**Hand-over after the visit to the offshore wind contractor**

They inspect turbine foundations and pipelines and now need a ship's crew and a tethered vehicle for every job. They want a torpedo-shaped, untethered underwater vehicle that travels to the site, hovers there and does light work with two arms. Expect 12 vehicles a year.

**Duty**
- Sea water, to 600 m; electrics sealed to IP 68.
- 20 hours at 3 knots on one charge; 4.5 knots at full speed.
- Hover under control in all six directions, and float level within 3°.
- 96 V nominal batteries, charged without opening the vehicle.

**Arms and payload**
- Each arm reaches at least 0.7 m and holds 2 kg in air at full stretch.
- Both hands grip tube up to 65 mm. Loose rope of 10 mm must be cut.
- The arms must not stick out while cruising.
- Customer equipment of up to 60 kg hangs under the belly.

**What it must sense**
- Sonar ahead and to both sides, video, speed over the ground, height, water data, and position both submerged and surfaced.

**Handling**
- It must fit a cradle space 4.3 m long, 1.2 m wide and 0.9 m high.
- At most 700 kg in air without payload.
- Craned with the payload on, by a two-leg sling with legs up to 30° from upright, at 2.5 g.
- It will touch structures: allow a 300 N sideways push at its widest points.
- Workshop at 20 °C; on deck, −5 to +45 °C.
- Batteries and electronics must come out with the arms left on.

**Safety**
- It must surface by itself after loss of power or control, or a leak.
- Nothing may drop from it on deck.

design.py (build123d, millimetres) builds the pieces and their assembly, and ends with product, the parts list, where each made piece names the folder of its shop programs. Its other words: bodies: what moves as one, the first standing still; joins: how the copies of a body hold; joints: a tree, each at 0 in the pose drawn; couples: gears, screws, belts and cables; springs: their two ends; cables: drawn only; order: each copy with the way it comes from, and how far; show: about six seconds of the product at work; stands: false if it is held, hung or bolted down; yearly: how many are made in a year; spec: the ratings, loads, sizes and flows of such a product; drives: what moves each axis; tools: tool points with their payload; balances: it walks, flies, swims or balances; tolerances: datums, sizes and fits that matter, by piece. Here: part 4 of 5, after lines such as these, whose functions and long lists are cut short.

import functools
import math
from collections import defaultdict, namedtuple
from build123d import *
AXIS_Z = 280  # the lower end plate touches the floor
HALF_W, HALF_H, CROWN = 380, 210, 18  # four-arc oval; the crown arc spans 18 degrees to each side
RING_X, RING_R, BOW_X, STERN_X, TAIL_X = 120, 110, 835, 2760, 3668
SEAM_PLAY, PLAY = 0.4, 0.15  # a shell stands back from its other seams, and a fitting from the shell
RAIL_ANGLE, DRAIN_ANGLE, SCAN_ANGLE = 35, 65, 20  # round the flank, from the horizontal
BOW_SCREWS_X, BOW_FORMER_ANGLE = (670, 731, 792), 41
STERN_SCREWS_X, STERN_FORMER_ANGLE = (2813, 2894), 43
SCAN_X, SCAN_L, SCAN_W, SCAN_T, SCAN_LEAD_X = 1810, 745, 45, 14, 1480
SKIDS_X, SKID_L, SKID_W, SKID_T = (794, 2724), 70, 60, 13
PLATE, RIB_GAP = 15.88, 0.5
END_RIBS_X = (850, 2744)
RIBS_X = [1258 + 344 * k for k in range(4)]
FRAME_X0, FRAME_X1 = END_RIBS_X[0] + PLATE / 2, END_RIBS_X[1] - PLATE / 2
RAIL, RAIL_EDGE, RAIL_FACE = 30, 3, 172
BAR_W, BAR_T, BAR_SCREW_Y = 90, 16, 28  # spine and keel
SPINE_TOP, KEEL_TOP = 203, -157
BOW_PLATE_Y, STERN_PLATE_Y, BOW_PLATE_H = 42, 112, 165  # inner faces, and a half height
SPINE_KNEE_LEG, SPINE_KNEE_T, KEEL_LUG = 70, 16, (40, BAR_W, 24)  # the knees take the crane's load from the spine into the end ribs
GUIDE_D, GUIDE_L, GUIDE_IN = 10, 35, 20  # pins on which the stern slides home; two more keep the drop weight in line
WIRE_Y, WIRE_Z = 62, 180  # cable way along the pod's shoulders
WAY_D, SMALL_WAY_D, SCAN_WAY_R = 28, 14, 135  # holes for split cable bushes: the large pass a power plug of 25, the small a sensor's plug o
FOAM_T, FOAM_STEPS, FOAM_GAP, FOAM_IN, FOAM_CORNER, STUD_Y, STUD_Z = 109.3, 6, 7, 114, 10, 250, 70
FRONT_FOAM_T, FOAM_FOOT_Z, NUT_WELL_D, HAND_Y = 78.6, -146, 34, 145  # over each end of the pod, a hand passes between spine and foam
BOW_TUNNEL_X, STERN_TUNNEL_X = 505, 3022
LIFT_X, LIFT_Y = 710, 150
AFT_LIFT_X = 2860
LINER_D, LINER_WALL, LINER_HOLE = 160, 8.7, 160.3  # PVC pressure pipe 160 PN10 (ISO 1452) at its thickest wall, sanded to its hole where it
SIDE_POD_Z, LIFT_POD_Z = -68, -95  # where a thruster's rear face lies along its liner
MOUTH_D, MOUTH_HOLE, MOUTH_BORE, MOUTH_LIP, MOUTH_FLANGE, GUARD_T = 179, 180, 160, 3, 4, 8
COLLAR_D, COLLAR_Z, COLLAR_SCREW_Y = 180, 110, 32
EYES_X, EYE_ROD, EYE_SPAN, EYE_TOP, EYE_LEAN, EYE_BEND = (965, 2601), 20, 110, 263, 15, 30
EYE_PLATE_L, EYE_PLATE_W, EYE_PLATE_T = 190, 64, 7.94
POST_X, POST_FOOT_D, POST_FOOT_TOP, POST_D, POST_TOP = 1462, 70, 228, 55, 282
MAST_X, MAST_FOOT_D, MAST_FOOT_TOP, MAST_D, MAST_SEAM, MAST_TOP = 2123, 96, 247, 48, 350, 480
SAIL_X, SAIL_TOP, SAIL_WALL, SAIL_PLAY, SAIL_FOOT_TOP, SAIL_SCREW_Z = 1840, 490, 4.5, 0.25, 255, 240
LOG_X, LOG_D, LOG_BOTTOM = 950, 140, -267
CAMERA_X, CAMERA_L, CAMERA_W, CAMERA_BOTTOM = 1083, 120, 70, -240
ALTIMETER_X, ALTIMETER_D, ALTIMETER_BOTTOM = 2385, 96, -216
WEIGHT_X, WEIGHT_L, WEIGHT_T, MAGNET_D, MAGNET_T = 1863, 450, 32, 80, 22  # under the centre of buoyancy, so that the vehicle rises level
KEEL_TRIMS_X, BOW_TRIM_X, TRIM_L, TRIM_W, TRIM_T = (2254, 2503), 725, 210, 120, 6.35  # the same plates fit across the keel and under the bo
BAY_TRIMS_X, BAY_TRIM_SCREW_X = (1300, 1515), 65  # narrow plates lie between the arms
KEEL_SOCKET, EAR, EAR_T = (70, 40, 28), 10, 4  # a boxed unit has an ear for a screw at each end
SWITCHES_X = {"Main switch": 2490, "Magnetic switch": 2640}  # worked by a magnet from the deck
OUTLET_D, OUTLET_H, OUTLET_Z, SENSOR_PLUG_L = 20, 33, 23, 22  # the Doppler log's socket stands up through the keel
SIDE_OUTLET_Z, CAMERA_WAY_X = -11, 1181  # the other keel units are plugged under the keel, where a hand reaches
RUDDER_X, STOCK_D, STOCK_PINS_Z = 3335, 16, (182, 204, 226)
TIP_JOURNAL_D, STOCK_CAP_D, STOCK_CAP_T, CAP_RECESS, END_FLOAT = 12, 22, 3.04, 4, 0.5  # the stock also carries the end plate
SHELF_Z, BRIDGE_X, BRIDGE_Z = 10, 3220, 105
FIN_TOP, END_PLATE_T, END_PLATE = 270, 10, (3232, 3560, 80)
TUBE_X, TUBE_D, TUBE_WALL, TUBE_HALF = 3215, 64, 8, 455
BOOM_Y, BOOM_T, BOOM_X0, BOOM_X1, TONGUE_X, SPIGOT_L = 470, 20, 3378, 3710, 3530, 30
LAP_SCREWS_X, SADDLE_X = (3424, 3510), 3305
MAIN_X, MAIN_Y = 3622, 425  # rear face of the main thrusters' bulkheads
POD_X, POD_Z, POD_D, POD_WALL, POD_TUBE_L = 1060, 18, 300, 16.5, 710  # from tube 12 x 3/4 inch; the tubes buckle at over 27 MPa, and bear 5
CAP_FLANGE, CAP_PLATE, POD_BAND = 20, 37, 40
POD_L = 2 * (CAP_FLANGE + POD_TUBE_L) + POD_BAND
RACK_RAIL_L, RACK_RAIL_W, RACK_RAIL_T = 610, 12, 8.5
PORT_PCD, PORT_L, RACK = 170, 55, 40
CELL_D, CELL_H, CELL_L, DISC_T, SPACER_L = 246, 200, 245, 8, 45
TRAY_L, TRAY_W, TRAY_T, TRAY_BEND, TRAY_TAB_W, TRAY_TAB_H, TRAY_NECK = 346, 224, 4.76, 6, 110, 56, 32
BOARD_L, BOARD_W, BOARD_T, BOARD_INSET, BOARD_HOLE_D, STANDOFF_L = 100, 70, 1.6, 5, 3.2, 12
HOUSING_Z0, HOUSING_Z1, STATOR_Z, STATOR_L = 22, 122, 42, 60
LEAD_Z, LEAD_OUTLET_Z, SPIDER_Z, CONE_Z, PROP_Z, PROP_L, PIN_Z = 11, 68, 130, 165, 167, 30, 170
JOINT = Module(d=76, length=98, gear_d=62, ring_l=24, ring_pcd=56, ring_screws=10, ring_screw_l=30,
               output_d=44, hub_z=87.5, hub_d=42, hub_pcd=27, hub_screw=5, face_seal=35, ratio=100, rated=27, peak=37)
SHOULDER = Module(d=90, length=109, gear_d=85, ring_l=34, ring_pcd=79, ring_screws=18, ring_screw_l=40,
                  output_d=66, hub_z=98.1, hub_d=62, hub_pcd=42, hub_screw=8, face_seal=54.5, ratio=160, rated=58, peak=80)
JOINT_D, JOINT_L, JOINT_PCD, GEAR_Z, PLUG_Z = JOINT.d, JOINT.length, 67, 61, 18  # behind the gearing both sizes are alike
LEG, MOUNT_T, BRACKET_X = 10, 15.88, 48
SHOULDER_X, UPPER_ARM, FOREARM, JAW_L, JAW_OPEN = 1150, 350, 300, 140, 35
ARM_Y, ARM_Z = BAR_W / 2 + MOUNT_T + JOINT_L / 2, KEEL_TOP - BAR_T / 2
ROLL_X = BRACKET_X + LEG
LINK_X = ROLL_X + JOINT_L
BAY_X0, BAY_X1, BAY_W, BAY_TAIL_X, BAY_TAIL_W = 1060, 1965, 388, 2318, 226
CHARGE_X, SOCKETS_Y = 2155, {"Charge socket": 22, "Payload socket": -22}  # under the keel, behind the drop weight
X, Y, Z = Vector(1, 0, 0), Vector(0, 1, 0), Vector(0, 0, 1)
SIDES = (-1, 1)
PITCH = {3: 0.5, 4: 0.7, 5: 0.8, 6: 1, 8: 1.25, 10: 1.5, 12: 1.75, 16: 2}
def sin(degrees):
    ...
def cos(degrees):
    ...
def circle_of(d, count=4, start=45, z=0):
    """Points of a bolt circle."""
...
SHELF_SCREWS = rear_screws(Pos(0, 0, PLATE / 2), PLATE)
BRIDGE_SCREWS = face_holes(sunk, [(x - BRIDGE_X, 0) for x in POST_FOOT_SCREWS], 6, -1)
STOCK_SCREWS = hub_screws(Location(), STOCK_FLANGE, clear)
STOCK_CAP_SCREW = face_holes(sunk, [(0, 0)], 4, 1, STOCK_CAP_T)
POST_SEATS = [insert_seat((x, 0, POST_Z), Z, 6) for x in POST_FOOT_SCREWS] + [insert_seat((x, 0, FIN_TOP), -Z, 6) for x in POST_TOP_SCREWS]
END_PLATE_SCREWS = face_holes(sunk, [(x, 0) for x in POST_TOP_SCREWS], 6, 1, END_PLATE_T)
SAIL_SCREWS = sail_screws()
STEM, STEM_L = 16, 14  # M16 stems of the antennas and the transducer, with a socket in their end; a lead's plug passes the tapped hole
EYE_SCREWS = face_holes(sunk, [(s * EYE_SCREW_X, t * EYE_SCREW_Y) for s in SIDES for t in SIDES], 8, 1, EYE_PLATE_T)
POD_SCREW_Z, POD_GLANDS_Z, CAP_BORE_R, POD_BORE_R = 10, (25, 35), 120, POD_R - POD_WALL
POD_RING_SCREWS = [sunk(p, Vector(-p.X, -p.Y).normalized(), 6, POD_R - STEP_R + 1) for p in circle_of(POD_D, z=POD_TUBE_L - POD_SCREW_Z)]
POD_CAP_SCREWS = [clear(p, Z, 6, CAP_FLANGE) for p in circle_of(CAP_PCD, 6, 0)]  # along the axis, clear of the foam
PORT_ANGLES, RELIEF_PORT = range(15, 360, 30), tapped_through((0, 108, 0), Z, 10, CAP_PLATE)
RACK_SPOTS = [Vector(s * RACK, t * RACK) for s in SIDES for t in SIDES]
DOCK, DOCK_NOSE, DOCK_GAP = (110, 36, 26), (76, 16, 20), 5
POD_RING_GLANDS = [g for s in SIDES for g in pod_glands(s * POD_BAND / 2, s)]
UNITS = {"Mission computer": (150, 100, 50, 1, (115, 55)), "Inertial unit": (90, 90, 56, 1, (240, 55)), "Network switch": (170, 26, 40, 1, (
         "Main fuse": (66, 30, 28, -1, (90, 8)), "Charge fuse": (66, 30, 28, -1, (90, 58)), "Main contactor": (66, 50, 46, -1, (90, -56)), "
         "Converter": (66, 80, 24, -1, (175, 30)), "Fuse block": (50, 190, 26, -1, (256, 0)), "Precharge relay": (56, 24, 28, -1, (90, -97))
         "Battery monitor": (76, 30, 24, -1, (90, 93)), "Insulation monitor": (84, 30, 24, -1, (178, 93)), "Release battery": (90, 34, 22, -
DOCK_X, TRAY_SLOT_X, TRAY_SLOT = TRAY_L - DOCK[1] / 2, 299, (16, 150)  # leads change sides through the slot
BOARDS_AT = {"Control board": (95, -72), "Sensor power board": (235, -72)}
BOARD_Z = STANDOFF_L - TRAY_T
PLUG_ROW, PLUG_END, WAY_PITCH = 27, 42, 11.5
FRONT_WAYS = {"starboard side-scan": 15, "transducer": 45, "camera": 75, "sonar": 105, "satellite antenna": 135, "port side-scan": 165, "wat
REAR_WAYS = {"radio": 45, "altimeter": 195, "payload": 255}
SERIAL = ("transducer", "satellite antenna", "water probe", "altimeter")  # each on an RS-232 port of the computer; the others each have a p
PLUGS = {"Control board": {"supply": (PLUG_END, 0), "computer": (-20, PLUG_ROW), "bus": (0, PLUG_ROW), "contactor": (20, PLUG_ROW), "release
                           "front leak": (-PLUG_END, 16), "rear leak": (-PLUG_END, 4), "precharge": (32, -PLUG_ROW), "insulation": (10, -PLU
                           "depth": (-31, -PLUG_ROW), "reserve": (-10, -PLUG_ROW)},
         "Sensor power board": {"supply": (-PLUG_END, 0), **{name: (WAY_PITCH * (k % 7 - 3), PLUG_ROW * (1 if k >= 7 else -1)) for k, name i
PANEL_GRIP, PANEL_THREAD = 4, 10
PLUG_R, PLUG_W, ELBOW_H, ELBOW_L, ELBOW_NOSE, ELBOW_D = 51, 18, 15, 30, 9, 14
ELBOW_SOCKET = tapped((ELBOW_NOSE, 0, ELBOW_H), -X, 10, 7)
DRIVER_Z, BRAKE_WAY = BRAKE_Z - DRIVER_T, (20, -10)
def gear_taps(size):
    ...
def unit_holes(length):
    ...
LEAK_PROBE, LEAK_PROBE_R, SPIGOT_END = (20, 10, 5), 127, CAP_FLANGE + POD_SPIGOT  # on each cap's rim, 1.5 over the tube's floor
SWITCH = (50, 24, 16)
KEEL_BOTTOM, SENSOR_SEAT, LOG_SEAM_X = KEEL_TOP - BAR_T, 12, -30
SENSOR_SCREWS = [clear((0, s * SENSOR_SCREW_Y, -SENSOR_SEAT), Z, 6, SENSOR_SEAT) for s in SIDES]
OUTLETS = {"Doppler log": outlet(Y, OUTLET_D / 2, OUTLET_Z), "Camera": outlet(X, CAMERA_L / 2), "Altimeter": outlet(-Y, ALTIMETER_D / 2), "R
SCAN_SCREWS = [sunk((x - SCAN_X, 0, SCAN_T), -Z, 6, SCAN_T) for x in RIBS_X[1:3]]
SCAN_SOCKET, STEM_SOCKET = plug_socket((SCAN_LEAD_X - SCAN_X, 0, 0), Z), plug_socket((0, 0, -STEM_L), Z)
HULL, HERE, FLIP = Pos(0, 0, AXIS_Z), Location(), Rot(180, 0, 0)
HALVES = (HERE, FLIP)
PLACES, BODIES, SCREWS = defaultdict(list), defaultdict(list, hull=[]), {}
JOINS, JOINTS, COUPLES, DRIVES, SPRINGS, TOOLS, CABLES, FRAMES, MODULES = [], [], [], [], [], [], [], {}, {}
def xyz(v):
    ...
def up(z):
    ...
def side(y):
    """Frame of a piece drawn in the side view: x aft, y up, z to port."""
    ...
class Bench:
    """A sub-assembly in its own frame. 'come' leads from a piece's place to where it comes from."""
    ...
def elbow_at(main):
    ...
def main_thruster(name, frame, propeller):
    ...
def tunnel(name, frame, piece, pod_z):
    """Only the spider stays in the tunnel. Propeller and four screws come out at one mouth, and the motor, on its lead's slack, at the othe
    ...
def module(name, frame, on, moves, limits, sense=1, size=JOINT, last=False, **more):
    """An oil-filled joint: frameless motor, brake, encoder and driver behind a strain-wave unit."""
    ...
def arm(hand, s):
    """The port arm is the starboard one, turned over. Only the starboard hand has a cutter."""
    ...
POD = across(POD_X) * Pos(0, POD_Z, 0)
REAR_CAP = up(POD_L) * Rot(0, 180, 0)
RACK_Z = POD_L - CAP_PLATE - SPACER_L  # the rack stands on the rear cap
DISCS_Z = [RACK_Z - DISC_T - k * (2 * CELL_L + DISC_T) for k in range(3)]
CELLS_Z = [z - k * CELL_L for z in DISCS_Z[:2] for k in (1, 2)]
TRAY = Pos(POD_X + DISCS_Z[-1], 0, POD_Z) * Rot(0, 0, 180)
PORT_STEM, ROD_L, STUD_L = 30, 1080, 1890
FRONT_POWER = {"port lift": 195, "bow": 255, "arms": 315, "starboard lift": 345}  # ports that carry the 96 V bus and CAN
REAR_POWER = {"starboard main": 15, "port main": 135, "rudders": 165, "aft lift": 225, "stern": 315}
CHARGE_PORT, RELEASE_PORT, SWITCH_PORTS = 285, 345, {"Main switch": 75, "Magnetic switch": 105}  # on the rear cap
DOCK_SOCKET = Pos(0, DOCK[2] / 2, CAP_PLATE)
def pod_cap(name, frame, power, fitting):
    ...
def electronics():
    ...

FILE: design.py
def rack():
    """Batteries and tray stand on the rear cap, and go in and out with it."""
    bench = Bench("rack", POD)
    bench.take(pod_cap("rear cap", POD * REAR_CAP, [(180 - angle) % 360 for angle in (*REAR_POWER.values(), CHARGE_PORT)], "Relief valve"))
    on_rods = lambda piece, z, come, spots=RACK_SPOTS: bench.step([bench.place(piece, Pos(p) * up(z) * FLIP) for p in spots], come)
    on_rods("Rack rod", POD_L - CAP_PLATE + 12 - ROD_L, Z * -40)
    on_rods("Rack spacer", RACK_Z + SPACER_L / 2, Z * -ROD_L)
    for k, disc_z in enumerate(DISCS_Z):
        bench.put("Rack disc", up(disc_z + DISC_T / 2), Z * -ROD_L)
        for z in CELLS_Z[2 * k:2 * k + 2]:
            bench.put("Battery", up(z), Z * -ROD_L)
    bench.take(electronics(), Z * -40)
    for spots, z in ((RACK_SPOTS[::2], DISCS_Z[-1] - TRAY_T), (RACK_SPOTS[1::2], DISCS_Z[-1])):
        on_rods("Lock nut M8", z, Z * -20, spots)
    return bench


def pressure_pod():
    pod = Bench("pod", POD)
    pod.put("Pod ring", up(POD_L / 2))
    for z, width, _ in sorted(POD_RING_GLANDS, key=lambda gland: abs(gland[0])):
        pod.put("Pod O-ring", up(POD_L / 2 + z + width / 2), Z * math.copysign(30, z))
    for name, end in (("front", HERE), ("rear", REAR_CAP)):
        barrel = Bench(name + " tube", POD * end * up(CAP_FLANGE))
        copy = barrel.put("Pod tube")
        for p in circle_of(2 * math.sqrt(POD_BORE_R ** 2 - RACK_RAIL_W ** 2 / 4), z=(POD_TUBE_L - RACK_RAIL_L) / 2):
            barrel.put("Rack rail", facing(p, (-p.X, -p.Y, 0), Z), Z * -POD_TUBE_L, glue=copy)
        pod.take(barrel, way(end, Z * -60))
        pod.screw(POD_RING_SCREWS, 16, end * up(CAP_FLANGE))
    cap = pod_cap("front cap", POD, FRONT_POWER.values(), "Depth switch")
    cap.put("Dock socket", DOCK_SOCKET, Z * 40)
    cap.screw(unit_holes(DOCK[0]), 10, DOCK_SOCKET)
    for end, group, travel in ((HERE, cap, 80), (REAR_CAP, rack(), POD_L)):
        pod.take(group, way(end, Z * -travel))
        pod.screw(POD_CAP_SCREWS, 35, end)
    return pod


KEEL_AT, SPINE_AT = Pos(FRAME_X0, 0, KEEL_BOTTOM), Pos(FRAME_X0, 0, SPINE_TOP - BAR_T)
BOW_WEIGHTS, BAY_WEIGHTS, KEEL_WEIGHTS = 3, (4, 4), (5, 3)  # in the sea, with foam of the nominal density; for lighter foam the bow takes 4, and the three open stacks 8 each
POD_FEET = (Pos(POD_X - POD_FOOT_T, 0, KEEL_TOP), Pos(POD_X + POD_L + POD_FOOT_T, 0, KEEL_TOP) * Rot(0, 0, 180))


def trim(bench, seat, count, piece="Trim weight", holes=TRIM_HOLES):
    for k in range(count):
        at = seat * up(-(k + 0.5) * TRIM_T)
        bench.put(piece, at, Z * -30)
    bench.screw(holes, 5 * math.ceil((count * TRIM_T + 10) / 5), at)


def keel():
    bench = Bench("keel")
    bar_copy = bench.put("Keel", KEEL_AT)
    bench.bushes(CAMERA_WAY, bar_copy, KEEL_AT)
    for h in moved(KEEL_AT, KEEL_GUIDES):
        bench.put("Guide pin", facing(h.at, h.along), Z * -30, press=bar_copy)
    for foot in POD_FEET:
        bench.put("Pod foot", foot, Z * 20)
    bench.screw(KEEL_FOOT_SCREWS, 30, KEEL_AT)
    for piece, x in zip(OUTLETS, SENSORS_X):
        at = Pos(x, 0, KEEL_BOTTOM)
        copy = bench.put(piece, at, Z * -45)
        bench.screw(*((KEEL_LOG_SCREWS, 25, KEEL_AT) if x == LOG_X else (SENSOR_SCREWS, 25, at)))
        bench.plug(OUTLETS[piece], at)
    for piece, y in SOCKETS_Y.items():
        socket = Pos(CHARGE_X, y, KEEL_BOTTOM) * FLIP
        bench.put(piece, socket, Z * -30)
        bench.screw(unit_holes(KEEL_SOCKET[0]), 10, socket)
    return bench, copy


def spine():
    bench = Bench("spine")
    bench.bushes(SPINE_WAYS, bench.put("Spine", SPINE_AT), SPINE_AT)
    knee = facing((FRAME_X0, 0, SPINE_BOTTOM), -X, -Z)
    bench.put("Spine knee", knee, Z * -20)
    bench.screw(SPINE_KNEE_SCREWS, 30, knee)
    for foot, at, piece, x, top in (("Post foot", POST_X, "Transducer", POST_X, POST_FOOT_TOP), ("Sail foot", 0, "Satellite antenna", SAIL_X, SAIL_FOOT_TOP), ("Mast foot", MAST_X, "Radio mast", MAST_X, MAST_FOOT_TOP)):
        bench.put(foot, Pos(at, 0, SPINE_TOP), Z * 30)
        bench.put(piece, Pos(x, 0, top), Z * 30)
        bench.plug(STEM_SOCKET, Pos(x, 0, top))
    bench.screw(SPINE_FEET_SCREWS, 30, SPINE_AT)
    for x in EYES_X:
        eye = Bench(f"eye at {x}", Pos(x, 0, SPINE_TOP + EYE_PLATE_T / 2))
        eye.put("Lifting eye", come=Z * 20, weld=eye.put("Eye plate"))
        bench.take(eye, Z * 30)
        bench.screw(EYE_SCREWS if x == EYES_X[0] else EYE_SCREWS[:2], 20, eye.frame)
    for piece, x in SWITCHES_X.items():
        switch = Pos(x, 0, SPINE_TOP - BAR_T) * Rot(180, 0, 90)
        bench.put(piece, switch, Z * -30)
        bench.screw(unit_holes(SWITCH[0]), 10, switch)
    return bench


def side_plate(name, piece, y, anode, wet_unit, window_x):
    """With a zinc anode, and perhaps a wet unit, on its inboard face."""
    bench, inboard = Bench(f"{name} plate {'port' if y < 0 else 'starboard'}", side(y)), math.copysign(1, y)
    copy = bench.put(piece)
    bench.anode("Anode", face_holes(tapped_through, [anode], 8, inboard)[0])
    if wet_unit:
        at = facing((window_x, 0, inboard * PLATE / 2), Z * inboard, X)
        bench.put(wet_unit, at, Z * 20 * inboard)
        bench.screw(unit_holes(WET_UNIT[0]), 12, at)
    return bench, copy


def lift_tunnel(bench, name, frame, collar, come):
    liner, copy = tunnel(name, frame, "Lift liner", LIFT_POD_Z)
    for s in SIDES:
        liner.put(collar, up(s * COLLAR_Z), Z * 60 * s, glue=copy)
    bench.take(liner, come)


def foam_place(s, y):
    """From y outward, on either side; the starboard block is the port one turned over."""
    return HALVES[s > 0] * side(-y)


def foam_screw(bench, seat):
    bench.put("Washer M6", seat, way(seat, Z * 20))
    bench.screw([clear((0, 0, 1.5), -Z, 6, FOAM_T)], 120, seat)


def side_tunnel(bench, name, x, toward, piece, plates, foam, cheek, foam_y, spot):
    """The two side thrusters face opposite ways, so that their weights balance. One screw frees the foam on each side."""
    liner, copy = tunnel(name, facing((x, 0, 0), Y * toward, X), piece, SIDE_POD_Z)
    bench.take(liner, Y * -700)
    for s, plate_copy in zip(SIDES, plates):
        JOINS.append([copy, plate_copy, "glue"])
        block = bench.put(foam, foam_place(s, foam_y), Y * 330 * s)
        foam_screw(bench, foam_place(s, foam_y) * Pos(*spot, FOAM_T))
        bench.put(cheek, foam_place(s, foam_y + CHEEK_Y), Y * 240 * s, glue=block)
    return copy


def crown_foam(bench, piece, places, liner):
    for half in HALVES:
        for at in places:
            bench.put(piece, half * at, way(half, Z * 200), glue=liner)


def formers(bench, piece, angle, come):
    bench.step([bench.place(piece, former_frame(a)) for a in corners(angle)], come)


def bow():
    bench, rib, plates = Bench("bow"), across(END_RIBS_X[0]), []
    rib_copy = bench.put("Bow rib", rib)
    for s in SIDES:
        wall, copy = side_plate("bow", "Bow plate", s * (BOW_PLATE_Y + PLATE / 2), BOW_ANODE, "Oil compensator" if s > 0 else "Water probe", BOW_WINDOW_X)
        bench.take(wall, X * -30)
        plates.append(copy)
    for name, s in (("port lift", -1), ("starboard lift", 1)):
        lift_tunnel(bench, name, Pos(LIFT_X, s * LIFT_Y, 0), "Bow collar", Y * 300 * s)
    formers(bench, "Bow former", BOW_FORMER_ANGLE, X * -30)
    bench.screw(sum((BOW_RIB_SCREWS[what] for what in ("plates", "collars", "formers")), []), 30, rib)
    liner = side_tunnel(bench, "bow", BOW_TUNNEL_X, -1, "Bow liner", plates, "Bow foam", "Bow cheek foam", BOW_FOAM_Y, BOW_FOAM_SCREW)
    for s, half, name in zip((1, -1), HALVES, ("starboard", "port")):
        former = Bench(name + " nose former", half)
        copy = former.put("Nose former")
        former.inserts(NOSE_SEATS, 5, copy)
        bench.take(former, way(half, X * -220))
        bench.screw(NOSE_WEB_HOLES, 25, half)
        bench.put("Nose foam", foam_place(s, NOSE_FOAM_Y), Y * 160 * s, glue=copy)
        bench.put("Bow wing foam", foam_place(s, WING_Y), Y * 140 * s, glue=rib_copy)
    bulkhead, nose = across(RING_X + PLATE / 2), facing((RING_X, 0, 0), -X, Y)
    bench.put("Nose bulkhead", bulkhead, X * -30)
    bench.screw(BULKHEAD_PLATE_SCREWS, 30, bulkhead)
    bench.put("Nose ring", nose, X * -30)
    bench.screw(NOSE_RING_HOLES, 50, nose)
    bench.put("Forward sonar", nose, X * -120)
    bench.screw(BULKHEAD_SONAR_SCREWS, 25, bulkhead)
    crown_foam(bench, "Bow crown foam", [side(BOW_CROWN_T / 2)], liner)
    return bench


RUDDERS = {"upper rudder": HERE, "lower rudder": FLIP}
TUBE_AT = facing((TUBE_X, 0, 0), -Y, X)


def stern_frame():
    bench, rib, plates = Bench("stern"), across(END_RIBS_X[1]), []
    bench.put("Stern rib", rib)
    knee = Pos(FRAME_X1, 0, SPINE_BOTTOM) * Rot(0, 0, 180)
    bench.put("Spine knee", knee, X * -20)
    bench.screw(SPINE_KNEE_SCREWS, 30, knee)
    bench.put("Keel lug", Pos(FRAME_X1 - KEEL_LUG[0], 0, KEEL_TOP), X * -20)
    bench.screw(STERN_RIB_SCREWS["lug"], 30, rib)
    lift_tunnel(bench, "aft lift", Pos(AFT_LIFT_X, 0, 0) * Rot(0, 0, 180), "Stern collar", X * 30)
    for s in SIDES:
        wall, copy = side_plate("stern", "Stern plate", s * (STERN_PLATE_Y + PLATE / 2), STERN_ANODE, "Oil compensator" if s < 0 else None, STERN_WINDOW_X)
        bench.take(wall, X * 260)
        plates.append(copy)
    bench.screw(STERN_RIB_SCREWS["plates"] + STERN_RIB_SCREWS["collars"], 30, rib)
    for name, half in RUDDERS.items():
        servo = module(name, half * Pos(RUDDER_X, 0, RUDDER_Z) * Rot(0, 0, 180), "hull", name + " blade", [-25, 25], way(half, Z).Z, last=True)
        servo.put("Servo shelf", up(-PLATE / 2), Z * -20)
        servo.screw(SHELF_SCREWS, 30, up(-PLATE / 2))
        servo.put("Rudder stock", come=Z * 20, body=name + " blade")
        servo.screw(STOCK_SCREWS, 30, body=name + " blade", sealing=True)
        bench.take(servo, X * 120)
        fin, bridge = Bench(name + " post", half), Pos(BRIDGE_X, 0, BRIDGE_Z)
        fin.inserts(POST_SEATS, 6, fin.put("Fin post"))
        fin.put("Fin bridge", bridge, Z * -20)
        fin.screw(BRIDGE_SCREWS, 25, bridge)
        bench.take(fin, way(half, Z * 160))
    for s in SIDES:
        bench.screw(face_holes(clear, SHELF_SPOTS, 6, -s), 30, side(s * (STERN_PLATE_Y + PLATE / 2)))
    cross_tube = bench.put("Cross tube", TUBE_AT, Y * -900)
    for s in SIDES:
        collar = facing((TUBE_X, s * TUBE_COLLAR_Y, 0), Y * s, X * -s)
        bench.put("Tube collar", collar, Y * 360 * s)
        bench.screw(TUBE_COLLAR_SCREWS, 30, collar)
        bench.screw(TUBE_COLLAR_PINS, 25, collar)
    bench.bushes(TUBE_WAYS, cross_tube, TUBE_AT)
    liner = side_tunnel(bench, "stern", STERN_TUNNEL_X, 1, "Stern liner", plates, "Stern foam", "Cheek foam", STERN_FOAM_Y, STERN_FOAM_SCREW)
    crown_foam(bench, "Stern crown foam", [side(-GLUE_LINE), side(STERN_CROWN_T + GLUE_LINE)], liner)
    block = bench.put("Tail foam", across(STERN_PLATE_END), X * 30)
    for spot in TAIL_FOAM_SCREWS:
        foam_screw(bench, across(STERN_PLATE_END) * Pos(*spot, FOAM_T))
    bench.put("Tail tip foam", across(STERN_PLATE_END + CHEEK_Y), X * 30, glue=block)
    formers(bench, "Stern former", STERN_FORMER_ANGLE, X * 30)
    bench.screw(STERN_RIB_SCREWS["formers"], 30, rib)
    return bench


def mouths(bench, **pieces):
    for key, piece in pieces.items():
        for at in (half * MOUTH_AT[key] for half in HALVES):
            bench.put(piece, at, way(at, Z * 140))
            bench.put("Guard", at * up(MOUTH_FLANGE + GUARD_T / 2), way(at, Z * 140))
            bench.step([bench.place("Guard screw", at * Pos(p) * up(MOUTH_FLANGE + GUARD_T)) for p in GUARD_SCREWS], way(at, Z * 140))


def outrigger(bench, hand, s, propeller):
    """The lead lies in the cross tube; it is plugged and clamped when the outrigger is on."""
    boom, knee = facing((BOOM_START, s * BOOM_Y, 0), Y * s, X), facing((TUBE_X, s * TUBE_HALF, 0), Y * s, X)
    strut, frame = Bench(hand + " outrigger"), facing((MAIN_X, s * MAIN_Y, 0), X, Y * -s)
    strut.put("Boom", boom)
    strut.take(main_thruster(hand + " main", frame, propeller), Y * -60 * s)
    strut.screw(BOOM_SOCKET_SCREWS, 30, boom)
    strut.screw(BOOM_RING_SCREWS, 25, boom)
    strut.put("Boom knee", knee, X * -170)
    strut.screw(BOOM_LAP_SCREWS, 30, boom)
    bench.take(strut, Y * 160 * s)
    bench.plug(ELBOW_SOCKET, frame * elbow_at(True), "Motor plug")
    bench.put("Cable saddle", facing((SADDLE_X, s * TUBE_HALF, 0), X * s, Z), Y * -60 * s)
    bench.screw(KNEE_SADDLE_SCREWS, 45, knee)


def stern():
    """It goes on and comes off whole, with casing, rudders and outriggers; its five leads are plugged at the pod through the open deck."""
    bench = stern_frame()
    bench.put("Stern shell", FLIP, Z * -300)
    for half, name in zip(HALVES, ("starboard", "port")):
        former = Bench(name + " tail former", half)
        former.inserts(TAIL_SEATS, 5, former.put("Tail former"))
        bench.take(former, Z * 250)
    bench.put("Stern shell", come=Z * 300)
    for half in HALVES:
        bench.screw(STERN_SCREW_HOLES, 16, half)
    mouths(bench, stern="Stern mouth", aft="Aft lift mouth")
    for name, half in RUDDERS.items():
        blade = name + " blade"
        bench.step([bench.place("Rudder blade", half, blade)], way(half, Z * 170), turn={"at": [RUDDER_X, 0, AXIS_Z], "axis": [0, 0, 1], "angle": 30})
        for z in STOCK_PINS_Z:
            pin = bench.put("Rudder pin", half * facing((RUDDER_X, -12, z), Y), Y * 50, blade)
            JOINS.extend([pin, f"{piece}-{len(PLACES['Rudder blade'])}", "press"] for piece in ("Rudder stock", "Rudder blade"))
        end = half * up(FIN_TOP + END_PLATE_T / 2)
        bench.put("End plate", end, way(half, Z * 30))
        bench.screw(END_PLATE_SCREWS, 20, end)
        cap = half * Pos(RUDDER_X, 0, STOCK_TOP + STOCK_CAP_T / 2)
        bench.put("Stock cap", cap, way(half, Z * 15), blade)
        bench.screw(STOCK_CAP_SCREW, 10, cap, blade)
    for hand, s, propeller in (("port", -1, "Left propeller"), ("starboard", 1, "Right propeller")):
        outrigger(bench, hand, s, propeller)
    bench.screw(TUBE_END_SCREWS, 20, TUBE_AT)
    return bench


def vehicle():
    auv = Bench("vehicle")
    auv.take(pressure_pod())
    for x, s in zip(RIBS_X[1::-1] + RIBS_X[2:], (-1, -1, 1, 1)):
        rib = Bench(f"rib at {x}", across(x))
        copy = rib.put("Pod rib")
        rib.put("Saddle liner", Pos(0, POD_Z, 0), Z * 20, glue=copy)
        rib.bushes(face_holes(plain, [(t * WIRE_Y, WIRE_Z) for t in SIDES] + [scan_way(t) for t in SIDES if x < SCAN_LEAD_X], SMALL_WAY_D), copy)
        auv.take(rib, X * 720 * s)
    bench, magnet = keel()
    auv.take(bench, Z * -130)
    auv.screw(KEEL_SCREWS, 30, KEEL_AT)
    for foot in POD_FEET:
        auv.screw(POD_FOOT_AFT, 35, foot)
    auv.take(spine(), Z * 60)
    auv.screw(SPINE_SCREWS, 30, SPINE_AT)
    for hand, s in (("port", -1), ("starboard", 1)):
        auv.take(arm(hand, s), Z * -160)
        auv.screw(MOUNT_KEEL_SCREWS, 30, FRAMES[hand + " shoulder"] * up(-MOUNT_T / 2))
    starts = sorted([x - PLATE / 2 - k * FOAM_T for x in RIBS_X for k in (1, 2, 3)] + [RIBS_X[-1] + PLATE / 2 + k * FOAM_T for k in range(4)])[1:]
    first, last = starts[0] - 2 * FRONT_FOAM_T, starts[-1] + FOAM_T
    layers = [("Flank foam" if x < BAY_X1 - FOAM_T else "Rear flank foam" if x in starts[-2:] else "Aft flank foam", x, FOAM_T) for x in starts]
    for piece, x, thick in layers + [("Front flank foam", first + k * FRONT_FOAM_T, FRONT_FOAM_T) for k in (1, 0)]:
        auv.put(piece, across(x), Y * 340)
        auv.put(piece, across(x + thick) * Rot(0, 180, 0), Y * -340)
    auv.step([auv.place("Foam stud", facing(((first + last - STUD_L) / 2, *p), -X)) for p in STUDS], X * -(STUD_L + 60))
    for x, s in ((first, -1), (last, 1)):
        for piece, over in (("Washer M10", 0), ("Lock nut M10", 2.5)):
            auv.step([auv.place(piece, facing((x + s * over, *p), X * s)) for p in STUDS], X * 30 * s)
    for a in corners(RAIL_ANGLE):
        rail = flank(FRAME_X0, a, RAIL_FACE - RAIL)
        copy = auv.put("Upper rail" if sin(a) > 0 else "Lower rail", rail, way(rail, Z * 80))
        auv.screw(RAIL_SCREWS, 45, rail)
        auv.put("Guide pin", rail * facing((FRAME_L - GUIDE_IN, 0, RAIL / 2), X), X * 30, press=copy)
    auv.take(stern(), X * 80)
    auv.screw(SPINE_STERN_SCREWS, 30, SPINE_AT)
    auv.screw(EYE_SCREWS[2:], 40, Pos(EYES_X[1], 0, SPINE_TOP + EYE_PLATE_T / 2))
    auv.screw(KEEL_STERN_SCREWS, 35, KEEL_AT)
    auv.take(bow(), X * -40)
    auv.screw(BOW_RIB_SCREWS["frame"], 30, across(END_RIBS_X[0]))
    trim(auv, Pos(BOW_TRIM_X, 0, -BOW_PLATE_H), BOW_WEIGHTS)
    for x, count in zip(KEEL_TRIMS_X, KEEL_WEIGHTS):
        trim(auv, Pos(x, 0, KEEL_BOTTOM) * Rot(0, 0, 90), count)
    auv.put("Bow shell", come=Z * 240)
    lower_bow = auv.put("Bow shell", FLIP, Z * -240)
    for half in HALVES:
        auv.screw(BOW_SCREW_HOLES, 16, half)
    auv.put("Deck shell", come=Z * 500)
    auv.panel_screws(DECK_HOLES)
    belly = auv.put("Belly shell", FLIP, Z * -300)
    auv.panel_screws(BELLY_SCREW_HOLES, FLIP)
    for x, shell in zip(SKIDS_X, (lower_bow, belly)):
        auv.put("Skid", FLIP * Pos(x, 0, HALF_H), Z * -70, glue=shell)
    auv.put("Drop weight", Pos(WEIGHT_X, 0, KEEL_BOTTOM - MAGNET_T + MAGNET_SEAT - WEIGHT_T), Z * -100, magnet=magnet)
    for x, count in zip(BAY_TRIMS_X, BAY_WEIGHTS):
        trim(auv, Pos(x, 0, KEEL_BOTTOM), count, "Bay weight", BAY_TRIM_HOLES)
    mouths(auv, bow="Bow mouth", right="Right lift mouth", left="Left lift mouth")
    for strip, scan in ((0, -SCAN_ANGLE), (180, 180 + SCAN_ANGLE)):
        at = flank(BOW_X, strip, FLANK_R)
        auv.put("Rubbing strip", at, way(at, Z * 40))
        auv.screw(STRIP_HOLES, 25, at)
        array, at = Bench(f"side-scan at {scan}"), flank(SCAN_X, scan, FLANK_R + PLAY)
        array.put("Side-scan array", at)
        array.plug(SCAN_SOCKET, at)
        auv.take(array, way(at, Z * 40))
        auv.screw(SCAN_SCREWS, 35, at)
    sail = auv.put("Lower sail", come=Z * 300)
    auv.screw(SAIL_SCREWS, 16, forming=True)
    auv.put("Sail cap", come=Z * 30, glue=auv.put("Upper sail", come=Z * 160, glue=sail))
    return auv.steps


ORDER = vehicle()

# ---------------------------------------------------------------- harness

def cable(d, *way_points, finish="black rubber"):
    """A lead along straight runs joined by arcs. A point lies on the hull, or is (body, point)."""
    stops = [p if isinstance(p[0] if isinstance(p, tuple) else p, str) else ("hull", p) for p in way_points]
    at = [point(HULL, p) for _, p in stops]
    runs = [b - a for a, b in zip(at, at[1:])]
    halves = [0] + [math.tan(math.radians(a.get_angle(b)) / 2) for a, b in zip(runs, runs[1:])] + [0]
    room = [0.98 * run.length / max(a + b, 1e-6) for run, a, b in zip(runs, halves, halves[1:])]
    through = [[stops[0][0], xyz(at[0]), xyz(runs[0].normalized())]]
    for k in range(1, len(runs)):
        reach = halves[k] * min(room[k - 1], room[k], 4 * d)
        for run, s in ((runs[k - 1].normalized(), -1), (runs[k].normalized(), 1))[reach < 0.1:]:
            through.append([stops[k][0], xyz(at[k] + run * reach * s), xyz(run)])
    CABLES.append({"d": d, "finish": finish, "through": through + [[stops[-1][0], xyz(at[-1]), xyz(runs[-1].normalized())]]})


def port(angle, x):
    return Vector(x, PORT_PCD / 2 * cos(angle), POD_Z + PORT_PCD / 2 * sin(angle))


def front(angle, run=40):
    return port(angle, POD_X - PORT_L), port(angle, POD_X - PORT_L - run)


def rear(angle, run=40):
    return port(angle, POD_X + POD_L + PORT_L), port(angle, POD_X + POD_L + PORT_L + run)


ELBOW_R, HOSE_D, LOOP_GAP = MOTOR_PORT.at.X + ELBOW_H, 8, 8

def into_tunnel(name, out):
    """From a distance outside the liner, in through its outlet and back to the elbow."""
    return [point(FRAMES[name], p) for p in ((LINER_D / 2 + out, 0, LEAD_OUTLET_Z), (ELBOW_R, 0, LEAD_OUTLET_Z), (ELBOW_R, 0, LEAD_Z + ELBOW_L))]


def into_keel(piece, x, run):
    socket = OUTLETS[piece]
    return [Vector(x, 0, KEEL_BOTTOM) + socket.at - socket.along * (SENSOR_PLUG_L + r) for r in (run, 0)]


def hose(*way_points):
    """Oil-filled hose, 8 x 5, with two cores of 1 mm2 and the CAN pair loose in its bore."""
    cable(HOSE_D, *way_points, finish="clear")


def box_face(x, y, along, z):
    """On a wet unit: half way out from its plate at y, 'along' from its middle."""
    return Vector(x + along, y - math.copysign(WET_UNIT[2] / 2 + 4, y), z)


def arm_hoses(hand, s):
    """From plug to plug: across each pitch joint on its axis, and slack along each link, so that it can roll half a turn each way."""
    local = lambda body, *p: (body, point(FRAMES[hand], p))
    yoke, upper, fore, palm = (f"{hand} {link}" for link in ("yoke", "upper arm", "forearm", "hand"))
    face, roll_x, apart = PLUG_Z + PLUG_W / 2 - JOINT_L / 2, ROLL_X + PLUG_Z, (HOSE_D / 2 + 0.3) * s
    start = box_face(BOW_WINDOW_X, BOW_PLATE_Y, WET_UNIT[0] / 2 - EAR, -16 + 9 * s)
    hose(start, start + X * 95, (945, s * 98, -100), (1000, s * 150, ARM_Z - 4), *(local("hull", -PLUG_R, y, -apart) for y in (44, face)))
    for x, length, loop_y, before, root, link in ((0, UPPER_ARM, SHOULDER.length - INSIDE + LEG + LOOP_GAP, "hull", yoke, upper), (UPPER_ARM, FOREARM, OUTSIDE + LOOP_GAP, upper, fore, palm)):
        hose(*(local(before, x - PLUG_R, y, apart) for y in (face, loop_y)), local(root, x - 5, loop_y, apart), local(root, x + 26, loop_y - 2, 44 * s),
             *(local(root, x + roll_x, PLUG_R, z * s) for z in (44, PLUG_W / 2)))
        end = x + length - PLUG_R
        hose(*(local(root, x + u, PLUG_R, 0) for u in (roll_x + PLUG_W / 2, LINK_X - 24)), local(link, x + LINK_X, 58, 44 * s), local(link, end - 48, 64, 44 * s),
             local(link, end - 24, 70, -24 * s), *(local(link, end, y, 0 if link == palm else -apart) for y in (14, face)))


def wet_harness():
    """A thruster's lead has two cores of 2.5 mm2 and the CAN pair; a sensor's has its supply and its own data pairs."""
    cable(CABLE_D, *front(FRONT_POWER["bow"], 50), (880, -8, -45), *into_tunnel("bow", 230))
    cable(CABLE_D, *rear(REAR_POWER["aft lift"], 35), *into_tunnel("aft lift", 55))
    cable(CABLE_D, *rear(REAR_POWER["stern"], 30), (2700, 93, -88), (3140, 93, -88), (3140, 93, 0), *into_tunnel("stern", 3140 - STERN_TUNNEL_X - LINER_D / 2))
    for hand, s in (("port", -1), ("starboard", 1)):
        mirror_of = lambda angle: angle if s > 0 else 180 - angle
        cable(CABLE_D, *front(FRONT_POWER[hand + " lift"], 50), (870, s * 122, -20), *into_tunnel(hand + " lift", 30))
        boom_y, elbow = s * (TUBE_HALF - CABLE_D / 2 - 0.1), point(FRAMES[hand + " main"], (ELBOW_R, 0, LEAD_Z - ELBOW_L))
        cable(CABLE_D, *rear(REAR_POWER[hand + " main"], 55), *((x, s * TUBE_INLET, z) for x, z in ((2715, 88), (3153, 88), (3153, 0), (TUBE_X, 0))), (TUBE_X, s * TUBE_OUTLET, 0), (3271, s * TUBE_OUTLET, 0),
              (3271, boom_y, 0), (3440, boom_y, 0), elbow - X * 90, elbow)
        duct = lambda x, r=SCAN_WAY_R: flank(x, mirror_of(-SCAN_ANGLE), r).position
        cable(6, *front(FRONT_WAYS[hand + " side-scan"], 139), (866, s * 200, 12), duct(866), duct(SCAN_LEAD_X), duct(SCAN_LEAD_X, FLANK_R + PLAY - SENSOR_PLUG_L))
        arm_hoses(hand, s)
        # Along the keel, under the foam's feet
        socket, angle = ("Charge socket", CHARGE_PORT) if s > 0 else ("Payload socket", REAR_WAYS["payload"])
        end = Vector(CHARGE_X, SOCKETS_Y[socket] + s * KEEL_SOCKET[1] / 2, KEEL_BOTTOM - KEEL_SOCKET[2] / 2)
        cable(CABLE_D, *rear(angle, 55), (2670, s * 22, -151), (2670, s * 82, -153), (2205, s * 82, -156), end + Y * 48 * s, end)
    along_keel = lambda angle, s, x: (*rear(angle, 30), (2645, s * 82, -60), (2645, s * 33, -100), (2645, s * 33, -150), (2645, s * 70, -150), (x, s * 70, -150), (x, s * 70, KEEL_BOTTOM + SIDE_OUTLET_Z))
    cable(5, *along_keel(RELEASE_PORT, 1, 2104), *into_keel("Release magnet", WEIGHT_X, 181))
    cable(5, *along_keel(REAR_WAYS["altimeter"], -1, 2425), *into_keel("Altimeter", ALTIMETER_X, 28))
    # Each compensator is the junction box of its joints: the pod's lead ends in its oil, and the cores go on in the hoses
    inlet = box_face(BOW_WINDOW_X, BOW_PLATE_Y, WET_UNIT[0] / 2 - EAR, 20)
    cable(CABLE_D, *front(FRONT_POWER["arms"], 35), inlet + X * 105, inlet)
    inlet = box_face(STERN_WINDOW_X, -STERN_PLATE_Y, EAR - WET_UNIT[0] / 2, 20)
    cable(CABLE_D, *rear(REAR_POWER["rudders"], 40), inlet - X * 55, inlet)
    for name, s in zip(RUDDERS, (1, -1)):
        start = box_face(STERN_WINDOW_X, -STERN_PLATE_Y, 60, s * WET_UNIT[1] / 2) - Y * 8
        plug = point(FRAMES[name], (PLUG_R, 0, PLUG_Z + PLUG_W / 2))
        hose(start, (start.X, start.Y, s * 88), (3200, start.Y, s * 88), (plug.X, 0, s * 88), plug)
    for lead, x, s, top in ((front(FRONT_WAYS["transducer"], 55), POST_X, 1, POST_FOOT_TOP), (front(FRONT_WAYS["satellite antenna"], 55), SAIL_X, -1, SAIL_FOOT_TOP),
                            (rear(REAR_WAYS["radio"], 30), MAST_X, 1, MAST_FOOT_TOP)):
        cable(5, *lead, (lead[1].X, s * WIRE_Y, WIRE_Z), (x, s * WIRE_Y, WIRE_Z), (x, 0, 176), (x, 0, top - STEM_L - SENSOR_PLUG_L))
    under_spine = SPINE_BOTTOM - SWITCH[2] / 2
    cable(5, *rear(SWITCH_PORTS["Main switch"], 25), (2590, 0, under_spine), (SWITCHES_X["Main switch"] + SWITCH[1] / 2, 0, under_spine))
    cable(5, *rear(SWITCH_PORTS["Magnetic switch"], 25), *((SWITCHES_X["Magnetic switch"], 0, z) for z in (140, SPINE_BOTTOM - SWITCH[2])))
    over_foam = [(x, 0, z - LEAD_ROOM + 4) for x, z in room_edge(*BOW_CROWN[:2], BOW_CROWN_T / 2)[2:-1]][::-1]
    cable(6, *front(FRONT_WAYS["sonar"], 150), (760, 0, 105), (680, 0, over_foam[0][2] + 1), *over_foam, (160, 0, headroom(160, 0) - 5), (160, 0, 0), (RING_X, 0, 0))
    probe = box_face(BOW_WINDOW_X, -BOW_PLATE_Y, WET_UNIT[0] / 2 - EAR, 20)
    cable(5, *front(FRONT_WAYS["water probe"], 35), probe + X * 105, probe)
    cable(6, *front(FRONT_WAYS["Doppler log"], 35), (LOG_X, 52, -110), *into_keel("Doppler log", LOG_X, 22))
    cable(5, *front(FRONT_WAYS["camera"], 25), (980, 41, 60), (985, 40, -148), (1150, 40, -148), (CAMERA_WAY_X, 0, -140), *into_keel("Camera", CAMERA_X, 18))


RED, GREEN, LANES = "#c0281e rubber", "#2f7d4a rubber", {1: 74, -1: -70}
TRAY_FRONT = DISCS_Z[-1] - CAP_PLATE  # the front cap's inner face, along the tray


def terminal(name, x=0, y=0, lane=0):
    """A point on the free face of a unit or a board, and the point in the wiring lane over it; both in the tray's frame."""
    if name in BOARDS_AT:
        at, face, z = BOARDS_AT[name], 1, BOARD_Z + BOARD_T + 8
    elif name == "Dock plug":
        at, face, z = (DOCK_X, 0), 1, DOCK[2]
    else:
        _, _, height, face, at = UNITS[name]
        z = height if face > 0 else -TRAY_T - height
    return [Vector(at[0] + x, at[1] + y, level) for level in (z, LANES[face] + face * lane)]


def control_plug(name):
    return terminal("Control board", *PLUGS["Control board"][name])


def sensor_plug(name):
    return terminal("Sensor power board", *PLUGS["Sensor power board"][name], lane=-5)


def wire(d, *points, finish="black rubber"):
    cable(d, *(point(TRAY, p) for p in points), finish=finish)


def jumper(d, a, b, finish="black rubber"):
    """From unit to unit; to the tray's other side it goes through the slot."""
    y = 0.3 * (a[1].Y + b[1].Y)
    turn = [Vector(TRAY_SLOT_X, y, p[1].Z) for p in (a, b)] if a[1].Z * b[1].Z < 0 else []
    wire(d, *a, *turn, *b[::-1], finish=finish)


def to_dock(d, *lead, finish="black rubber"):
    """From the front cap to the docking socket's nearest side."""
    (_, y, z), x, middle = lead[-1], TRAY_FRONT - 15, DOCK[2] / 2
    side_of = Vector(x, max(-40, min(40, 0.48 * y)), middle + math.copysign(DOCK[1] / 2, z - middle))
    wire(d, *lead, (x, y, z), side_of + Z * math.copysign(20, z - middle), side_of, finish=finish)


def from_front(d, angle, end, shift=0, finish="black rubber"):
    """From a connector's stem to the docking socket, and from the docking plug to a terminal."""
    y, z = -PORT_PCD / 2 * cos(angle), PORT_PCD / 2 * sin(angle)
    to_dock(d, (TRAY_FRONT + CAP_PLATE - PORT_STEM, y + shift, z), finish=finish)
    jumper(d, terminal("Dock plug", 8 * sin(angle) + 5, 0.45 * y + shift), end, finish)


def round_rods(x, a, b):
    """Points that lead from a to b round the outside of the rack's rods."""
    start = math.degrees(math.atan2(a.Z, a.Y))
    turn = (math.degrees(math.atan2(b.Z, b.Y)) - start + 180) % 360 - 180
    legs = math.ceil(abs(turn) / 65)
    return [Vector(x, 98 * cos(angle), 98 * sin(angle)) for angle in (start + turn * k / legs for k in range(1, legs))]


def off_rear_cap(start, lane, z):
    """From the rear cap to a channel over or under the batteries."""
    x = DISCS_Z[-1] - POD_L + CAP_PLATE + 14
    channel = Vector(x + 18, lane, z)
    return [start, (x, start.Y, start.Z), *round_rods(x + 6, start, channel), channel]


def from_rear(d, start, end, lane, finish="black rubber", before=()):
    z = math.copysign(CELL_H / 2 + 5, end[1].Z)
    wire(d, *before, *off_rear_cap(start, lane, z), (20, lane, z), *end[::-1], finish=finish)


def stem_of(angle, shift=0):
    return point(TRAY.inverse(), port(angle, POD_X + POD_L - PORT_STEM)) + Y * shift


def dry_harness():
    """The bus is 25 mm2, a thruster's pair 2.5 mm2, the 24 V leads 1 mm2."""
    cells, bus = [DISCS_Z[-1] - z - CELL_L / 2 for z in CELLS_Z], CELL_H / 2 + 8
    heavy, low = (lambda name, x, y: terminal(name, x, y, 18)), (lambda name, x, y=0: terminal(name, x, y, -14))
    for d, y, finish in ((11, -9, RED), (11, 9, "black rubber"), (3.5, 0, GREEN)):
        for a, b in zip(cells, cells[1:]):
            wire(d, (a + 15, y, bus), (b - 15, y, bus), finish=finish)
    for s, finish, end in ((-1, RED, heavy("Main fuse", -14, 0)), (1, "black rubber", low("Battery monitor", -18))):
        wire(11, (cells[-1] + 15, s * 9, bus), (-60, s * 9, bus), (18, s * 12, bus + 4), (18, s * 78, 60), (18, s * 78, -56), *end[::-1], finish=finish)
    jumper(11, low("Battery monitor", 18), heavy("Fuse block", -6, -9))
    for a, b in ((heavy("Main fuse", 14, 4), heavy("Main contactor", -14, -12)), (heavy("Main contactor", 14, -12), heavy("Contactor", 0, -12)), (heavy("Contactor", 14, 12), heavy("Fuse block", 6, -78))):
        jumper(11, a, b, RED)
    # Relay and resistor bridge the contactor; the monitors read the bus behind the main contactor, and the tray is earthed through the rack's rods to the rear cap
    for a, b in ((low("Contactor", -10, -20), low("Precharge relay", 4)), (low("Precharge relay", 12), low("Precharge resistor", -20)), (low("Precharge resistor", 20), low("Contactor", 18, 0)),
                 (low("Main contactor", 18, 18), low("Insulation monitor", -24)), (low("Insulation monitor", -24, 6), low("Battery monitor", 6, 6))):
        jumper(2.4, a, b, RED)
    jumper(2.4, low("Insulation monitor", 24), low("Fuse block", -6, 60))
    jumper(2.4, low("Insulation monitor", 14, -8), [Vector(215, 70, z) for z in (-TRAY_T, -56)], GREEN)
    jumper(3.6, terminal("Charge fuse", 14), terminal("Main fuse", 14, -8), RED)
    for shift, finish, end in ((2, RED, terminal("Charge fuse", -14)), (-2, "black rubber", terminal("Fuse block", -6, 12))):
        from_rear(3.6, stem_of(CHARGE_PORT, shift), end, 46 + shift, finish)
    for shift, finish, end in ((1, RED, terminal("Main fuse", 0, 10)), (-1, "black rubber", terminal("Main contactor", 0, 16))):
        from_rear(2, stem_of(SWITCH_PORTS["Main switch"], shift), end, -46 + shift, finish)
    jumper(2, terminal("Main contactor", 10, 16), terminal("Fuse block", -6, -24))
    for y, finish in ((2, RED), (-2, "black rubber")):
        for k, angle in enumerate(FRONT_POWER.values()):
            from_front(3.6, angle, terminal("Fuse block", 8, 82 - 12 * k + y), y, finish)
        for k, angle in enumerate(REAR_POWER.values()):
            from_rear(3.6, stem_of(angle, y), terminal("Fuse block", 8, 34 - 24 * k + y), (40, 32, 24, -24, -32)[k] + y, finish)
        jumper(2.4, terminal("Main contactor", 18, 6) if y > 0 else terminal("Fuse block", -6, 24), terminal("Converter", -14, 4 * y), finish)
        for name, x in (("Mission computer", 50), ("Blower", 0), ("Control board", PLUG_END), ("Sensor power board", -PLUG_END)):
            jumper(2.4, terminal("Converter", 14, 6 * y), terminal(name, x, y), finish)
    # One CAN pair runs from the control board past every power port
    from_front(2.5, FRONT_POWER["arms"], control_plug("bus"), 5, GREEN)
    from_rear(2.5, stem_of(REAR_POWER["starboard main"], 5), control_plug("bus"), -48, GREEN)
    jumper(2.5, control_plug("bus"), low("Battery monitor", -4, -6), GREEN)
    # The packs' own link runs from the charge socket through all four to the computer
    wire(3.5, *off_rear_cap(stem_of(CHARGE_PORT, 6), 0, bus), (cells[0] - 15, 0, bus), finish=GREEN)
    wire(3.5, (cells[-1] + 15, 0, bus), (40, 0, bus), *terminal("Mission computer", -1, -35, 6)[::-1], finish=GREEN)
    for ports, x, out in ((FRONT_POWER, TRAY_FRONT + CAP_PLATE - PORT_STEM, -16), (REAR_POWER, stem_of(0).X, 16)):
        spots = [Vector(x, -PORT_PCD / 2 * cos(angle), PORT_PCD / 2 * sin(angle) + 4) for angle in ports.values()]
        for a, b in zip(spots, spots[1:]):
            wire(2.5, a, a + X * out, *(round_rods(x + out, a, b) if out > 0 else []), b + X * out, b, finish=GREEN)
    # Each sensor has a supply from its own fuse, and a link of its own to the switch or the computer
    networked = [name for name in (*FRONT_WAYS, *REAR_WAYS, "inertial unit", "computer") if name not in SERIAL]
    link = {**{name: terminal("Network switch", 64 - 16 * k, lane=6) for k, name in enumerate(networked)},
            **{name: terminal("Mission computer", 55 - 14 * k, -35, 6) for k, name in enumerate(SERIAL)}}
    for name, angle in FRONT_WAYS.items():
        from_front(3, angle, sensor_plug(name), -2)
        from_front(3.5, angle, link[name], 2, GREEN)
    for k, (name, angle) in enumerate(REAR_WAYS.items()):
        from_rear(3, stem_of(angle, -2), sensor_plug(name), -24 - 8 * k)
        from_rear(3.5, stem_of(angle, 2), link[name], -28 - 8 * k, GREEN)
    for a, b in ((terminal("Inertial unit", -20, lane=6), link["inertial unit"]), (terminal("Mission computer", -20, -30, 6), link["computer"]), (terminal("Mission computer", -40, -30), control_plug("computer"))):
        jumper(3.5, a, b, GREEN)
    for a, b in ((sensor_plug("inertial unit"), terminal("Inertial unit", -20, -20)), (sensor_plug("switch"), terminal("Network switch", 72, 6)), (control_plug("contactor"), terminal("Contactor", -14, 14)),
                 (control_plug("contact"), terminal("Contactor", -14, 4)), (control_plug("precharge"), low("Precharge relay", -10)), (control_plug("reserve"), low("Release battery", 0)),
                 (control_plug("insulation"), low("Insulation monitor", 0)), (low("Converter", 14, 24), low("Insulation monitor", -10))):
        jumper(3, a, b)
    from_rear(3, stem_of(RELEASE_PORT), control_plug("release"), 24)
    from_rear(3, stem_of(SWITCH_PORTS["Magnetic switch"]), control_plug("stop"), 32)
    to_dock(2, (TRAY_FRONT + CAP_PLATE - 15, 0, RELIEF_PORT.at.Y))
    jumper(2, terminal("Dock plug", -10, 8), control_plug("depth"))
    x, z = SPIGOT_END + LEAK_PROBE[2] / 2, LEAK_PROBE[1] / 2 - LEAK_PROBE_R
    from_rear(2, Vector(DISCS_Z[-1] - POD_L + x, 0, z + 20), control_plug("rear leak"), 40, before=[(DISCS_Z[-1] - POD_L + x, 0, z)])
    to_dock(2, *((DISCS_Z[-1] - x, 0, z + rise) for rise in (0, 20)))
    jumper(2, terminal("Dock plug", -10), control_plug("front leak"))


def inner_leads():
    """In a thruster, supply and CAN to the drive, and from it three phases and the Hall sensors' lead. In a joint, a loop from the plug to the driver, and on to the brake and the stator."""
    for name in THRUSTERS:
        along = lambda *run: (point(FRAMES[name], p) for p in run)
        for y, z, d, finish in ((-1.6, 1, 3, RED), (1.6, 1, 3, "black rubber"), (0, -1.6, 2.5, GREEN)):
            cable(d, *along(*((x, y, LEAD_Z + z) for x in (MOTOR_PORT.at.X - 10, DRIVE_FLAT))), finish=finish)
        for y, shift, finish in ((-1.25, -1.25, RED), (1.25, -1.25, RED), (-1.25, 1.25, RED), (1.25, 1.25, "black rubber")):
            r, low = LEAD_WAY_R + shift, WEB_Z - DRIVE_T - 9 - shift
            cable(2.4, *along((shift - 5, y, WEB_Z - DRIVE_T), (shift - 5, y, low), (-r, y, low), (-r, y, STATOR_Z)), finish=finish)
    z, turn = DRIVER_Z + 2, (REAR_R + DRIVER_FLAT) / 2
    for name, body in MODULES.items():
        for d, *run in ((2.6, (REAR_R, 0, PLUG_Z), (turn, 0, PLUG_Z), (turn, 16.5, PLUG_Z), (DRIVER_FLAT, 16.5, PLUG_Z)), (1.3, (DRIVER_FLAT, -18, z - 0.5), (17, -18, z - 0.5), (17, -18, BRAKE_Z)),
                        (2.6, (DRIVER_FLAT, BRAKE_WAY[1], z - 0.5), (*BRAKE_WAY, z - 0.5), (*BRAKE_WAY, JOINT_STATOR_Z - END_TURNS))):
            cable(d, *((body, point(FRAMES[name], p)) for p in run))


THRUSTERS = ("bow", "port lift", "starboard lift", "aft lift", "stern", "port main", "starboard main")
wet_harness()
dry_harness()
inner_leads()

# ---------------------------------------------------------------- the product

ALUMINIUM, STAINLESS, ACETAL = "aluminium 6061-T6", "stainless steel 316", "acetal (POM)"
ORANGE, BLACK, EPOXY, GREY = "#ee7512 paint", "#26262a plastic", "#2b2c30 paint", "aluminium"
MADE = [
    ("PVC", "#ee7512 plastic", "Bow shell, Stern shell, Deck shell, Belly shell"),
    ("PETG", "#ee7512 plastic", "Bow mouth, Stern mouth, Right lift mouth, Left lift mouth, Aft lift mouth"),
    ("PA12", "#2c2a2e plastic", "Lower sail, Upper sail"),
    ("PA12", ORANGE, "Skid"),
    ("PA12", BLACK, "Nose former, Tail former, Tunnel propeller, Right propeller, Left propeller, Tunnel spider, Duct spider, Fin post, Rudder blade, Sail cap, Tray shoe"),
    (ALUMINIUM, "#20252b paint", "Rubbing strip"),  # it grows with the frame
    (ACETAL, "#93bfae plastic", "Nose ring"),
    (ACETAL, BLACK, "Guard, Duct, End plate, Sail foot, Mast foot, Post foot, Rack disc, Piston"),
    ("PVC", "#33302f plastic", "Bow liner, Stern liner, Lift liner"),
    ("rubber EPDM", "black rubber", "Saddle liner"),
    ("foam", "#3a3a3c plastic", "Flank foam, Aft flank foam, Front flank foam, Rear flank foam, Nose foam, Bow foam, Bow cheek foam, Bow wing foam, Bow crown foam, Stern foam, Cheek foam, "
                                "Stern crown foam, Tail foam, Tail tip foam"),
    (ALUMINIUM, GREY, "Pod rib, Bow rib, Stern rib, Upper rail, Lower rail, Keel, Spine, Pod foot, Bow plate, Stern plate, Bow former, Stern former, Nose bulkhead, Bow collar, Stern collar, "
                      "Tube collar, Servo shelf, Fin bridge, Shoulder mount, Rack spacer, Rack rail, Spine knee, Keel lug"),
    (ALUMINIUM, EPOXY, "Pod tube, Pod cap, Pod ring, Motor housing, Motor bulkhead, Output cone, Motor dome, Motor socket, Motor ring, Cross tube, Boom knee, Boom, Cable saddle, "
                          "Joint housing, Shoulder housing, Joint cover, Joint bracket, Shoulder bracket, Upper arm, Forearm, Jaw"),
    ("aluminium 5052-H32", GREY, "Tray"),
    (STAINLESS, "stainless steel", "Propeller shaft, Joint hub, Shoulder hub, Joint shaft, Rudder stock, Stock cap, Lifting eye, Eye plate"),
    ("stainless steel 420", "stainless steel", "Cutter blade"),
    ("mild steel S235", "zinc steel", "Trim weight"),
    ("mild steel S235", ORANGE, "Drop weight, Bay weight"),
    ("FR4", "green", "Control board, Sensor power board"),
]


def taps(holes):
    return [{"male": False, "d": h.tap, "pitch": PITCH[h.tap], "from": xyz(h.at), "to": xyz(h.at + h.along * h.thread)} for h in holes]


def stem(m, length, pitch=None):
    return [{"male": True, "d": m, "pitch": pitch or PITCH[m], "from": [0, 0, 0], "to": [0, 0, -length]}]


def unit(name, grams, finish=BLACK, material=ALUMINIUM, threads=None):
    return {"bought": name, "grams": grams, "finish": finish, "material": material, **({"threads": threads} if threads else {})}


def a4(name):
    return {"bought": name, "material": STAINLESS, "finish": "stainless steel"}


def screw_entry(name, m, length):
    if name.startswith("Plastic"):
        return unit(f"countersunk thread-forming screw for plastics {m} x {length}, A4", 2, "stainless steel", STAINLESS, stem(m, length, -1.8))
    if "sealing" in name:
        return unit(f"{name.lower().split()[0]} sealing screw M{m} x {length} with an O-ring under its head, A4", round(0.0065 * m * m * (length + m)), "stainless steel", STAINLESS, stem(m, length))
    return a4(f"{'ISO4762' if name.startswith('Cap') else 'ISO10642'} M{m}x{length}")


THRUSTER_MOTOR, JOINT_MOTOR = "frameless brushless motor 68 x 60 with Hall sensors, 96 V 12 A 3 N m", "frameless brushless motor 50 x 14, 22 over the windings, 96 V 2.5 A 0.54 N m"
# In a lift at 2.5 g a loose arm puts 90 N m on its shoulder's gear, more than the joint's own drive ever does
REDUCER, SHOULDER_REDUCER = (f"flat strain wave reducer size {number}, {size.ratio}:1, {size.rated} N m rated and {peak} N m at peak, with crossed-roller output bearing"
                             for number, size, peak in ((17, JOINT, JOINT.peak), (25, SHOULDER, 110)))
BRAKE, DRIVER, STEEL = "power-off brake 96 V 6 W, 0.8 N m in oil", "pressure-tolerant servo driver 96 V 5 A, CAN, with brake output and multi-turn absolute encoder", "alloy steel 42CrMo4"
STEM_THREADS = stem(STEM, STEM_L) + taps([STEM_SOCKET])
BOUGHT = {
    **{name: screw_entry(name, *size) for name, size in SCREWS.items()},
    "Guard screw": a4("TAPPING 2.9x19"), "Drive pin": a4("ISO2338 4x24"), "Rudder pin": a4("grooved pin 5 x 24, ISO 8740"),
    "Guide pin": a4(f"ISO2338 {GUIDE_D}x{GUIDE_L}"), "Cover dowel": a4(f"ISO2338 {REAR_DOWEL_D}x{DOWEL_L}"), "Hub dowel": a4(f"ISO2338 {HUB_DOWEL_D}x{DOWEL_L}"), "Sleeve": a4("flanged compression sleeve 4.3 x 6 x 6.8"),
    "Shaft circlip": {**a4("retaining clip for shafts 12 x 1, DIN 471"), "flexible": True}, "Bore circlip": {**a4("retaining clip for bores 28 x 1.2, DIN 472"), "flexible": True},
    "Panel screw": unit("low-head shoulder screw M5 x 10, shoulder 6 x 4, head 15, A4", 4, "stainless steel", STAINLESS,
                        [{**stem(5, PANEL_GRIP + PANEL_THREAD)[0], "from": [0, 0, -PANEL_GRIP]}]),
    "Panel clamp screw": unit("low-head screw M5 x 14, head 15, A4", 4, "stainless steel", STAINLESS, stem(5, PANEL_GRIP + PANEL_THREAD)),
    "Oil plug": unit("screw plug M6 x 8 with a seal under its head", 3, "stainless steel", STAINLESS, stem(6, 8)),
    "Washer M6": a4("wide washer 6.4 x 30 x 1.5"), "Washer M10": a4("wide washer 10.5 x 30 x 2.5, ISO 7093"),
    "Lock nut M8": a4("ISO7040 M8"), "Lock nut M10": a4("ISO7040 M10"), "Rack rod": a4(f"ROD M8x{ROD_L}"), "Foam stud": a4(f"ROD M10x{STUD_L}"),
    "Insert M5": a4("INSERT M5x8"), "Insert M6": a4("INSERT M6x8"), "Standoff": {"bought": f"STANDOFF M3x{STANDOFF_L}"},
    **{f"Bearing {size} {part}": {"bought": f"BEARING {size}"} for size in (6001, 688) for part in ("inner", "outer")},
    **{name: {"bought": f"ORING {size}", "material": "rubber NBR"} for name, size in (("Motor O-ring", "64.5x2"), ("Joint O-ring", "54.5x2"), ("Pod O-ring", "265x4"),
                                                                                       ("Hub O-ring", f"{JOINT.face_seal}x{FACE_CORD}"), ("Shoulder hub O-ring", f"{SHOULDER.face_seal}x{FACE_CORD}"))},
    "Cable bush": unit(f"split cable bush for a hole of {WAY_D}", 5, "black rubber", "rubber EPDM"), "Small cable bush": unit(f"split cable bush for a hole of {SMALL_WAY_D}", 2, "black rubber", "rubber EPDM"),
    "Shaft seal": unit("spring-loaded lip seal 15 x 24 x 7, FKM", 4, "black rubber", "rubber FKM"), "Wear sleeve": unit("ground zirconia shaft sleeve 12 x 15 x 17", 6, "white plastic", "ceramic"),
    "Hub seal": unit("double-lip seal 42 x 62 x 7, FKM", 21, "black rubber", "rubber FKM"), "Shoulder hub seal": unit("double-lip seal 62 x 85 x 7, FKM", 36, "black rubber", "rubber FKM"),
    "Diaphragm": unit("rolling diaphragm for a bore of 52 and a piston of 40, NBR", 7, "black rubber", "rubber NBR"),
    "Oil spring": unit("compression spring 1.8 x 28, free length 45, 1.5 N/mm, A4", 9, "stainless steel", STAINLESS),
    "Thruster stator": unit(THRUSTER_MOTOR, 900, "copper", "electrical steel M270-35A"), "Thruster rotor": unit(THRUSTER_MOTOR, 490, "steel", STEEL),
    "Joint stator": unit(JOINT_MOTOR, 130, "copper", "electrical steel M270-35A"), "Joint rotor": unit(JOINT_MOTOR, 65, "steel", STEEL),
    "Circular spline": unit(REDUCER, 250, "steel", STEEL), "Flexspline": unit(REDUCER, 160, "steel", STEEL, taps(gear_taps(JOINT))), "Wave generator": unit(REDUCER, 50, "steel", STEEL),
    "Shoulder circular spline": unit(SHOULDER_REDUCER, 540, "steel", STEEL), "Shoulder flexspline": unit(SHOULDER_REDUCER, 520, "steel", STEEL, taps(gear_taps(SHOULDER))),
